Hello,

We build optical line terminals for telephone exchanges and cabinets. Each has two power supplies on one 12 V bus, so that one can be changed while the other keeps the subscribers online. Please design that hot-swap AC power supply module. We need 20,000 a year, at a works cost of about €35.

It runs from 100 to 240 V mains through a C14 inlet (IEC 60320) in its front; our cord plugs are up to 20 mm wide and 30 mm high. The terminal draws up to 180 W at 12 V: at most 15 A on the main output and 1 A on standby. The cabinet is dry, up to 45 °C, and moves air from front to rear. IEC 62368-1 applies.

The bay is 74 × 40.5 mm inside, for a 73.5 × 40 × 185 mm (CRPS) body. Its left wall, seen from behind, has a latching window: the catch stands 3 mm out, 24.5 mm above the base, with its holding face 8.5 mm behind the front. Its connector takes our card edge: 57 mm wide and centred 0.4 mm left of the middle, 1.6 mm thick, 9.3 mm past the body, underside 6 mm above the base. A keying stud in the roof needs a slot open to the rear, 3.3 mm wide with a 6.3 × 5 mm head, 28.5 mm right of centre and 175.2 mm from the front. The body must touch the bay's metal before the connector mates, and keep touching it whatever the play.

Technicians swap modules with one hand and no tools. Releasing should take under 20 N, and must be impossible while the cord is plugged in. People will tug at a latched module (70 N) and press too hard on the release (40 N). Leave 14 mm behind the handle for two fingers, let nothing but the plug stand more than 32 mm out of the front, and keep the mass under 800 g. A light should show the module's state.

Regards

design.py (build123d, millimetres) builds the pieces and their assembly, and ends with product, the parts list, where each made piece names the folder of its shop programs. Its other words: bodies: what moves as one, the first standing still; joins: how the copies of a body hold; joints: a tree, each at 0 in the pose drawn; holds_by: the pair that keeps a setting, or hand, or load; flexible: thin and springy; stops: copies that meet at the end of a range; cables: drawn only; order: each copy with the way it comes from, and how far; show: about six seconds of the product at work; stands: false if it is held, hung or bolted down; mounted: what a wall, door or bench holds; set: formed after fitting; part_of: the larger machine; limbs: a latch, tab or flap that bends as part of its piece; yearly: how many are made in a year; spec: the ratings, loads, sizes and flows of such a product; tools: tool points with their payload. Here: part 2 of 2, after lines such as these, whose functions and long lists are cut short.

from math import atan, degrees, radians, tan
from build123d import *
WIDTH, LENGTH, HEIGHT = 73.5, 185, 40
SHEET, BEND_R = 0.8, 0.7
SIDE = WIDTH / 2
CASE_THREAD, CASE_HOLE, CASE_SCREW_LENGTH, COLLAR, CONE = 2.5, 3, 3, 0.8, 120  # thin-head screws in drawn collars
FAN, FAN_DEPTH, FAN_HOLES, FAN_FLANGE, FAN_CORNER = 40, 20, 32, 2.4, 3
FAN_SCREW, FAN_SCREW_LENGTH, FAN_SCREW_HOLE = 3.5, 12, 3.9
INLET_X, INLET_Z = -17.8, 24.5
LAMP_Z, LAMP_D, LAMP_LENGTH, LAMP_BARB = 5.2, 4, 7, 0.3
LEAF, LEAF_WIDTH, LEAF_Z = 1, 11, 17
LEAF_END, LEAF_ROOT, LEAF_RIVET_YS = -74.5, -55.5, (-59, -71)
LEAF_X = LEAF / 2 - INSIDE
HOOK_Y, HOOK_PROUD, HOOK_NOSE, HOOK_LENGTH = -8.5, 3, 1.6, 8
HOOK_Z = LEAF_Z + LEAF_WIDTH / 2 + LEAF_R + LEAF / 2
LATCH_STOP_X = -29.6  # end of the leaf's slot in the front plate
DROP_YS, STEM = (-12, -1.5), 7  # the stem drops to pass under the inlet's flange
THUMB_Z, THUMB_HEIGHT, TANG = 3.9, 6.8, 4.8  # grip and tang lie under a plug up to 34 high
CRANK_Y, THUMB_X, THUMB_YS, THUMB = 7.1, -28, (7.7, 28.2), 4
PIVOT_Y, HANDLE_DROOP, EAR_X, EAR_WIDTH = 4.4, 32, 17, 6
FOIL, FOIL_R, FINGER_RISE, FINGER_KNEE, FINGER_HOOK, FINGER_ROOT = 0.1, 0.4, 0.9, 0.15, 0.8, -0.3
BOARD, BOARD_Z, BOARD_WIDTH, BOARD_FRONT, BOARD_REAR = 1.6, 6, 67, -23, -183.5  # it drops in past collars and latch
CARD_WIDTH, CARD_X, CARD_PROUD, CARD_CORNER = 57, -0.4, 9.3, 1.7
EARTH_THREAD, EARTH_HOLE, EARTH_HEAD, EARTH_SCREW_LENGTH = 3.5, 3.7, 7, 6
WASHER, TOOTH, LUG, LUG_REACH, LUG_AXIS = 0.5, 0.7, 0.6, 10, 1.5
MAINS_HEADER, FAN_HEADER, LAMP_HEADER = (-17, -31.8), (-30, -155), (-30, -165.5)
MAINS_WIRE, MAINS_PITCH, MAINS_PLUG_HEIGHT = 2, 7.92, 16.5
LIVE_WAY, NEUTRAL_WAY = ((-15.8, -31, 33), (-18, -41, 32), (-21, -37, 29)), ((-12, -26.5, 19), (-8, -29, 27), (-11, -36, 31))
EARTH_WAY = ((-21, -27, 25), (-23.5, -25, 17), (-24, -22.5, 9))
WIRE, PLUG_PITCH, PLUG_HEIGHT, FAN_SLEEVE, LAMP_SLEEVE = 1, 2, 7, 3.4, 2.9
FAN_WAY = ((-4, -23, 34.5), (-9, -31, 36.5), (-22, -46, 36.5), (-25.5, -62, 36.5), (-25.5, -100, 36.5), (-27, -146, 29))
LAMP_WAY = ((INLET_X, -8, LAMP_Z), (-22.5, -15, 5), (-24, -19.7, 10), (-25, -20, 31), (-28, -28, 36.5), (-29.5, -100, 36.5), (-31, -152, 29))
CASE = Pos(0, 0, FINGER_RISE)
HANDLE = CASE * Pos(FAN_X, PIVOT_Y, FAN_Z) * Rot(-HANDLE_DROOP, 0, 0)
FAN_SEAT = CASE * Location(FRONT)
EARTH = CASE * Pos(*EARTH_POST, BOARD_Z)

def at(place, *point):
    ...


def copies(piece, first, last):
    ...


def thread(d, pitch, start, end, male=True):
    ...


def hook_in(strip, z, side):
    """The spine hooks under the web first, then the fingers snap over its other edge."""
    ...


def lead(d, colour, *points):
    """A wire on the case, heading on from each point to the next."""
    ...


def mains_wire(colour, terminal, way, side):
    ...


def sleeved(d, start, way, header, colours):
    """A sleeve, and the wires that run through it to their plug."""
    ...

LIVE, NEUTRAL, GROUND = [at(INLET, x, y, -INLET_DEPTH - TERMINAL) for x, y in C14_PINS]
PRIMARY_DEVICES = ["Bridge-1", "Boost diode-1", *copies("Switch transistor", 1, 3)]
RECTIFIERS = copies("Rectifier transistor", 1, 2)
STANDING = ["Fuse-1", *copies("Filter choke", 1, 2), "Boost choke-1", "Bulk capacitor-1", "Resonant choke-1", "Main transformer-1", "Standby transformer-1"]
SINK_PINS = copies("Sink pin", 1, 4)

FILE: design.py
STANDOFFS = [*copies("Standoff", 1, 4), "Earth post-1"]
STEEL = {"material": "cold-heading steel C10C"}
FAN_UNIT = "fan 40 x 40 x 20 12 V 3 W 15 CFM 150 Pa, ball bearing"
LATCH_TRAVEL = round(degrees(atan((LATCH_STOP_X - LEAF_X - LEAF / 2) / -LEAF_ROOT)), 2)
HANDLE_SWING = 83  # either way from level, until the grip lies on the fan screws

product = {
    "name": "Hot-swap 200 W AC power supply module",
    "yearly": 20000,
    "part_of": "optical line terminal",

    "stands": False, "mounted": ["Tray-1"],  # the host's bay holds it
    "pieces": {
        "Tray": {"folder": "tray", "material": "galvanised steel DX51D", "finish": "zinc steel"},
        "Cover": {"folder": "cover", "material": "galvanised steel DX51D", "finish": "zinc steel"},
        "Latch": {"folder": "latch", "material": "stainless steel 420", "finish": "stainless steel"},
        "Latch grip": {"folder": "latch_grip", "material": "PC-ABS V0", "finish": "#3c3c3c plastic"},
        "Bail": {"folder": "bail", "material": "stainless steel 420", "finish": "stainless steel"},
        "Handle grip": {"folder": "handle_grip", "material": "PC-ABS V0", "finish": "#3c3c3c plastic"},
        "EMI strip": {"folder": "emi_strip", "material": "stainless spring steel 301", "finish": "stainless steel", "flexible": True},
        "Liner": {"folder": "liner", "material": "PC V0", "finish": "black plastic", "flexible": True},
        "Wall liner": {"folder": "wall_liner", "material": "PC V0", "finish": "black plastic", "flexible": True},
        "Label": {"folder": "label", "material": "PET", "finish": "#a8a8a8 plastic"},
        "Main board": {"folder": "main_board", "material": "FR4", "finish": "green plastic"},
        "Control card": {"folder": "control_card", "material": "FR4", "finish": "green plastic"},
        "Long sink": {"folder": "long_sink", "material": "aluminium 6063-T6", "finish": "aluminium"},
        "Short sink": {"folder": "short_sink", "material": "aluminium 6063-T6", "finish": "aluminium"},
        "Fuse": {"bought": "ceramic cartridge fuse 5 x 20 T5AH 250 V, breaks 1500 A, leaded and sleeved", "finish": "black plastic", "grams": 1.5},
        "Bridge": {"bought": "bridge rectifier GBU8J 600 V 8 A, loss 3.5 W", "finish": "black plastic", "grams": 4},
        "Boost diode": {"bought": "SiC diode 650 V 6 A TO-220F, loss 1 W", "finish": "black plastic", "grams": 2},
        "Switch transistor": {"bought": "MOSFET 650 V 0.19 ohm TO-220F, loss 1.5 W", "finish": "black plastic", "grams": 2},
        "Rectifier transistor": {"bought": "MOSFET 60 V 3 milliohm TO-220F, loss 1 W", "finish": "black plastic", "grams": 2},
        "Filter choke": {"bought": "common-mode choke 2 x 6 mH 3 A, loss 0.6 W", "finish": "copper", "grams": 12},
        "Boost choke": {"bought": "toroidal choke 600 uH 4 A on a powder core, 7 A peak, loss 2 W", "finish": "copper", "grams": 38},
        "Bulk capacitor": {"bought": "electrolytic capacitor 120 uF 450 V 22 x 25 snap-in, 105 C", "finish": "#4a2c24 plastic", "grams": 13},
        "Resonant choke": {"bought": "ferrite choke 30 uH 2 A, gapped for 5 A peak, loss 0.7 W", "finish": "#d8c84a plastic", "grams": 12},
        "Main transformer": {"bought": "ferrite transformer PQ32 35:2:2 430 uH, 55 uH leakage from a two-chamber bobbin, reinforced insulation, loss 3.5 W",
                             "finish": "#d8c84a plastic", "grams": 75},
        "Standby transformer": {"bought": "flyback transformer EE20 12 V 2.1 A with a 17 V auxiliary winding, reinforced insulation, loss 0.8 W", "finish": "#d8c84a plastic", "grams": 15},
        "Header": {"bought": "right-angle pin header 1 x 15, 2.54 pitch, two pins left out", "finish": "black plastic"},
        "Fan frame": {"bought": FAN_UNIT, "finish": "#222222 plastic", "material": "PBT-GF30 V0", "grams": 20},
        "Fan rotor": {"bought": FAN_UNIT, "finish": "#222222 plastic", "material": "PBT-GF30 V0", "grams": 12},
        "Inlet": {"bought": "IEC 60320 C14 inlet 10 A 250 V", "finish": "#303030 plastic", "material": "PA6-GF30 V0", "grams": 10},
        "Lamp": {"bought": "panel LED 3 mm green 2 V 10 mA in a snap-in holder, with leads", "finish": "green plastic", "material": "PC", "grams": 1},
        "Standoff": {"bought": "clinch standoff M3 x 6 for sheet from 0.63", "finish": "zinc steel", **STEEL, "grams": 0.4, "threads": thread(3, 0.5, BOARD_Z, 0, False)},
        "Earth post": {"bought": "clinch standoff M3.5 x 6 for sheet from 0.63", "finish": "zinc steel", **STEEL, "grams": 0.7,
                       "threads": thread(EARTH_THREAD, 0.6, BOARD_Z, 0, False)},
        # the M3 screws carry a locking patch, and the devices are screwed down on thermal grease
        "Board screw": {"bought": "ISO7045 M3x6"},
        "Sink pin": {"bought": "knurled heat-sink solder pin 2.3 x 8 with collar", "finish": "tin", "material": "brass C260", "grams": 0.3},
        "Bumper": {"bought": "self-adhesive bumper 9 x 5.5, 50 Shore A, V0", "finish": "black rubber", "material": "silicone", "grams": 0.4},
        "Bridge screw": {"bought": "ISO7045 M3x8"},
        "Device screw": {"bought": "ISO7045 M3x6"},
        "Earth screw": {"bought": "pan-head screw M3.5 x 6", "finish": "zinc steel", **STEEL, "grams": 0.9, "threads": thread(EARTH_THREAD, 0.6, 0, -EARTH_SCREW_LENGTH)},
        "Toothed washer": {"bought": "toothed lock washer DIN 6797 J 3.7", "finish": "zinc steel", "material": "spring steel"},
        "Earth lug": {"bought": "ring terminal M3.5 for 1 mm2 earth wire", "finish": "tin", "material": "copper", "grams": 0.5},
        "Fan screw": {"bought": "thread-forming screw for plastics 3.5 x 12, pan head 7 x 2.6", "finish": "nickel", **STEEL, "grams": 1.5,
                      "threads": thread(FAN_SCREW, -1.6, 0, -FAN_SCREW_LENGTH)},
        "Cover screw": {"bought": "thin-head countersunk screw M2.5 x 3, 120 degrees, with locking patch", "finish": "zinc steel", **STEEL, "grams": 0.2,
                        "threads": thread(CASE_THREAD, 0.45, -SHEET, -CASE_SCREW_LENGTH)},
        "Flush rivet": {"bought": "countersunk rivet 2 x 3", "finish": "zinc steel", **STEEL, "grams": 0.1, "set": True},
        "Corner rivet": {"bought": "countersunk rivet 2 x 3", "finish": "zinc steel", **STEEL, "grams": 0.1, "set": True},
        "Wave washer": {"bought": "DIN137 M2"},
        "Pivot rivet": {"bought": "flat-head semi-tubular rivet 2 x 4, rolled over to a set height", "finish": "nickel", **STEEL, "grams": 0.1, "set": True},
    },
    "bodies": {"case": ["Tray-1"], "handle": ["Bail-1", "Handle grip-1"], "rotor": ["Fan rotor-1"]},
    "joins": [
        ["Latch grip-1", "Latch-1", "overmould"], ["Handle grip-1", "Bail-1", "overmould"],
        *[[standoff, "Tray-1", "press"] for standoff in STANDOFFS],  # clinched: the head sinks flush and the sheet flows into a groove under it
        *[[rivet, "Tray-1", "stake"] for rivet in copies("Pivot rivet", 1, 2) + copies("Corner rivet", 1, 2)],
        *[[rivet, "Latch-1", "stake"] for rivet in copies("Flush rivet", 1, 2)],
        ["EMI strip-1", "Cover-1", "snap"], ["EMI strip-2", "Tray-1", "snap"], ["Lamp-1", "Tray-1", "snap"],
        *[[liner, "Tray-1", "glue"] for liner in ("Liner-1", *copies("Wall liner", 1, 2))], ["Liner-2", "Cover-1", "glue"], ["Label-1", "Cover-1", "glue"],
        *[[bumper, "Liner-1", "glue"] for bumper in copies("Bumper", 1, 2)],
        *[[pin, f"{sink} sink-1", "press"] for pin, sink in zip(SINK_PINS, ("Long", "Long", "Short", "Short"))],
        *[[part, "Main board-1", "solder"] for part in PRIMARY_DEVICES + RECTIFIERS + STANDING + SINK_PINS + ["Header-1"]], ["Header-1", "Control card-1", "solder"],
        *[[part, "Main board-1", "glue"] for part in ("Boost choke-1", "Bulk capacitor-1", "Main transformer-1")],  # silicone takes their weight off the leads
    ],
    "joints": [
        {"name": "handle", "type": "hinge", "on": "case", "moves": "handle", "at": at(HANDLE, 0, 0, 0), "axis": [1, 0, 0],
         "range": [HANDLE_DROOP - HANDLE_SWING, HANDLE_DROOP + HANDLE_SWING], "holds_by": ["Wave washer-1", "Bail-1"]},
        {"name": "fan", "type": "hinge", "on": "case", "moves": "rotor", "at": at(FAN_SEAT, 0, 0, -FAN_DEPTH / 2), "axis": [0, 1, 0]},
    ],
    "limbs": [{"name": "latch", "of": "Latch-1", "box": [[-WIDTH, LEAF_ROOT, -STEM], [0, THUMB_YS[1], HOOK_Z]],
               "at": [LEAF_X, LEAF_ROOT, LEAF_Z - THUMB_Z], "axis": [0, 0, -1], "range": [0, LATCH_TRAVEL], "with": ["Latch grip-1"]}],
    "stops": [{"joint": "latch", "at": LATCH_TRAVEL, "between": ["latch", "Tray-1"]},
              {"joint": "handle", "at": HANDLE_DROOP - HANDLE_SWING, "between": ["Handle grip-1", "Fan screw-1"]},
              {"joint": "handle", "at": HANDLE_DROOP + HANDLE_SWING, "between": ["Handle grip-1", "Fan screw-2"]}],

    "cables": [
        mains_wire("brown", LIVE, LIVE_WAY, -1), mains_wire("blue", NEUTRAL, NEUTRAL_WAY, 1),
        lead(MAINS_WIRE, "green", GROUND, *[at(CASE, *point) for point in EARTH_WAY], at(EARTH, -LUG_REACH, 0, WASHER + LUG_AXIS)),
        *sleeved(LAMP_SLEEVE, (INLET_X, -LAMP_LENGTH, LAMP_Z), LAMP_WAY, LAMP_HEADER, ("black", "white")),
        *sleeved(FAN_SLEEVE, (FAN_WAY[0][0], -SHEET - FAN_DEPTH, FAN_WAY[0][2]), FAN_WAY, FAN_HEADER, ("black", "red", "yellow", "blue")),
    ],
    "order": [
        {"put": ["Tray-1"]},
        {"put": STANDOFFS, "from": [0, 0, -1], "travel": 10},
        {"put": copies("Corner rivet", 1, 2), "from": [1, 0, 0], "travel": 6},
        {"group": "latch", "steps": [{"put": ["Latch-1"]}, {"put": ["Latch grip-1"], "from": [0, 1, 0], "travel": 25}]},
        {"put": ["@latch"], "from": [0, 1, 0], "travel": 90},
        {"put": copies("Flush rivet", 1, 2), "from": [-1, 0, 0], "travel": 6},
        {"group": "handle", "steps": [{"put": ["Bail-1"]}, {"put": ["Handle grip-1"], "from": [0, 1, 0], "travel": 25}]},
        {"put": ["@handle"], "from": [0, 1, 0], "travel": 20},
        {"put": copies("Wave washer", 1, 2), "from": [0, 0, 1], "travel": 8},
        {"put": ["Pivot rivet-1"], "from": [-1, 0, 0], "travel": 5},
        {"put": ["Pivot rivet-2"], "from": [1, 0, 0], "travel": 5},
        hook_in("EMI strip-2", SHEET / 2, -1),
        {"put": ["Liner-1"], "from": [0, 0, 1], "travel": 45},
        {"put": ["Wall liner-1"], "path": [[5, 0, 0], [0, 0, 45]]},
        {"put": ["Wall liner-2"], "path": [[-5, 0, 0], [0, 0, 45]]},
        {"put": ["Lamp-1"], "from": [0, 1, 0], "travel": 12},
        {"put": copies("Bumper", 1, 2), "from": [0, 0, 1], "travel": 45},
        {"group": "long sink", "steps": [{"put": ["Long sink-1"]}, {"put": SINK_PINS[:2], "from": [0, 0, -1], "travel": 8},
                                         {"put": PRIMARY_DEVICES, "from": [-1, 0, 0], "travel": 10},
                                         {"put": ["Bridge screw-1", *copies("Device screw", 1, 4)], "from": [-1, 0, 0], "travel": 15}]},
        {"group": "short sink", "steps": [{"put": ["Short sink-1"]}, {"put": SINK_PINS[2:], "from": [0, 0, -1], "travel": 8},
                                          {"put": RECTIFIERS, "from": [-1, 0, 0], "travel": 10},
                                          {"put": copies("Device screw", 5, 6), "from": [-1, 0, 0], "travel": 15}]},
        {"group": "control", "steps": [{"put": ["Control card-1"]}, {"put": ["Header-1"], "from": [-1, 0, 0], "travel": 6}]},
        {"group": "board", "steps": [{"put": ["Main board-1"]}, {"put": ["@long sink"], "from": [0, 0, 1], "travel": 10},
                                     {"put": ["@short sink"], "from": [0, 0, 1], "travel": 10},
                                     {"put": STANDING, "from": [0, 0, 1], "travel": 35}, {"put": ["@control"], "from": [0, 0, 1], "travel": 35}]},
        {"put": ["@board"], "from": [0, 0, 1], "travel": 45},
        {"put": copies("Board screw", 1, 4), "from": [0, 0, 1], "travel": 40},
        {"put": ["Toothed washer-1"], "from": [0, 0, 1], "travel": 40},
        {"put": ["Earth lug-1"], "from": [0, 0, 1], "travel": 40},
        {"put": ["Inlet-1"], "from": [0, 0, 1], "travel": 35},
        {"put": ["Earth screw-1"], "from": [0, 0, 1], "travel": 40},
        {"put": ["Fan frame-1", "Fan rotor-1"], "from": [0, 0, 1], "travel": 45},
        {"put": copies("Fan screw", 1, 4), "from": [0, 1, 0], "travel": 25},
        {"group": "cover", "steps": [{"put": ["Cover-1"]}, hook_in("EMI strip-1", HEIGHT - SHEET / 2, 1),
                                     {"put": ["Liner-2"], "from": [0, 0, -1], "travel": 35}]},
        {"put": ["@cover"], "from": [0, 0, 1], "travel": 35},
        {"put": ["Cover screw-1"], "from": [0, 0, 1], "travel": 6},
        {"put": copies("Cover screw", 2, 3), "from": [-1, 0, 0], "travel": 6},
        {"put": copies("Cover screw", 4, 6), "from": [1, 0, 0], "travel": 6},
        {"put": ["Label-1"], "from": [0, 0, 1], "travel": 5},
    ],
    "show": [
        {"light": True, "seconds": 0.5}, {"move": {"fan": 1440}, "seconds": 2, "steady": True},
        {"move": {"handle": HANDLE_DROOP + 65}, "seconds": 1}, {"move": {"handle": HANDLE_DROOP}, "seconds": 0.6},
        {"move": {"latch": LATCH_TRAVEL}, "seconds": 0.8}, {"move": {"latch": 0, "handle": 0}, "seconds": 1},
    ],
    "spec": {
        "size": [THUMB_YS[1] + LENGTH + CARD_PROUD, WIDTH + HOOK_PROUD, HEIGHT + 2 * FINGER_RISE], "grams": 700,
        "volts": 230, "watts": 200,  # it takes 100 to 240 V
        "live": {"Long sink-1": 390},  # it lies on the return of the 390 V bus
        "mates": [["Tray-1", "CRPS"], ["Inlet-1", "C14"], ["Tray-1", "fan 40 seat"]],
        "swap": {"pull": [0, 1, 0], "grip": "Handle grip-1", "release": "latch", "tools": False},
        "air": {"in": [0, 1, 0], "watts": 25, "rise": 15},
        "loads": [{"on": "Handle grip-1", "newtons": 80, "way": [0, 1, 0]},
                  {"joint": "latch", "newtons": 50},
                  {"on": "Latch-1", "newtons": 80, "way": [0, -1, 0], "at": at(CASE, -SIDE - HOOK_PROUD / 2, HOOK_Y, HOOK_Z)}],
    },
}
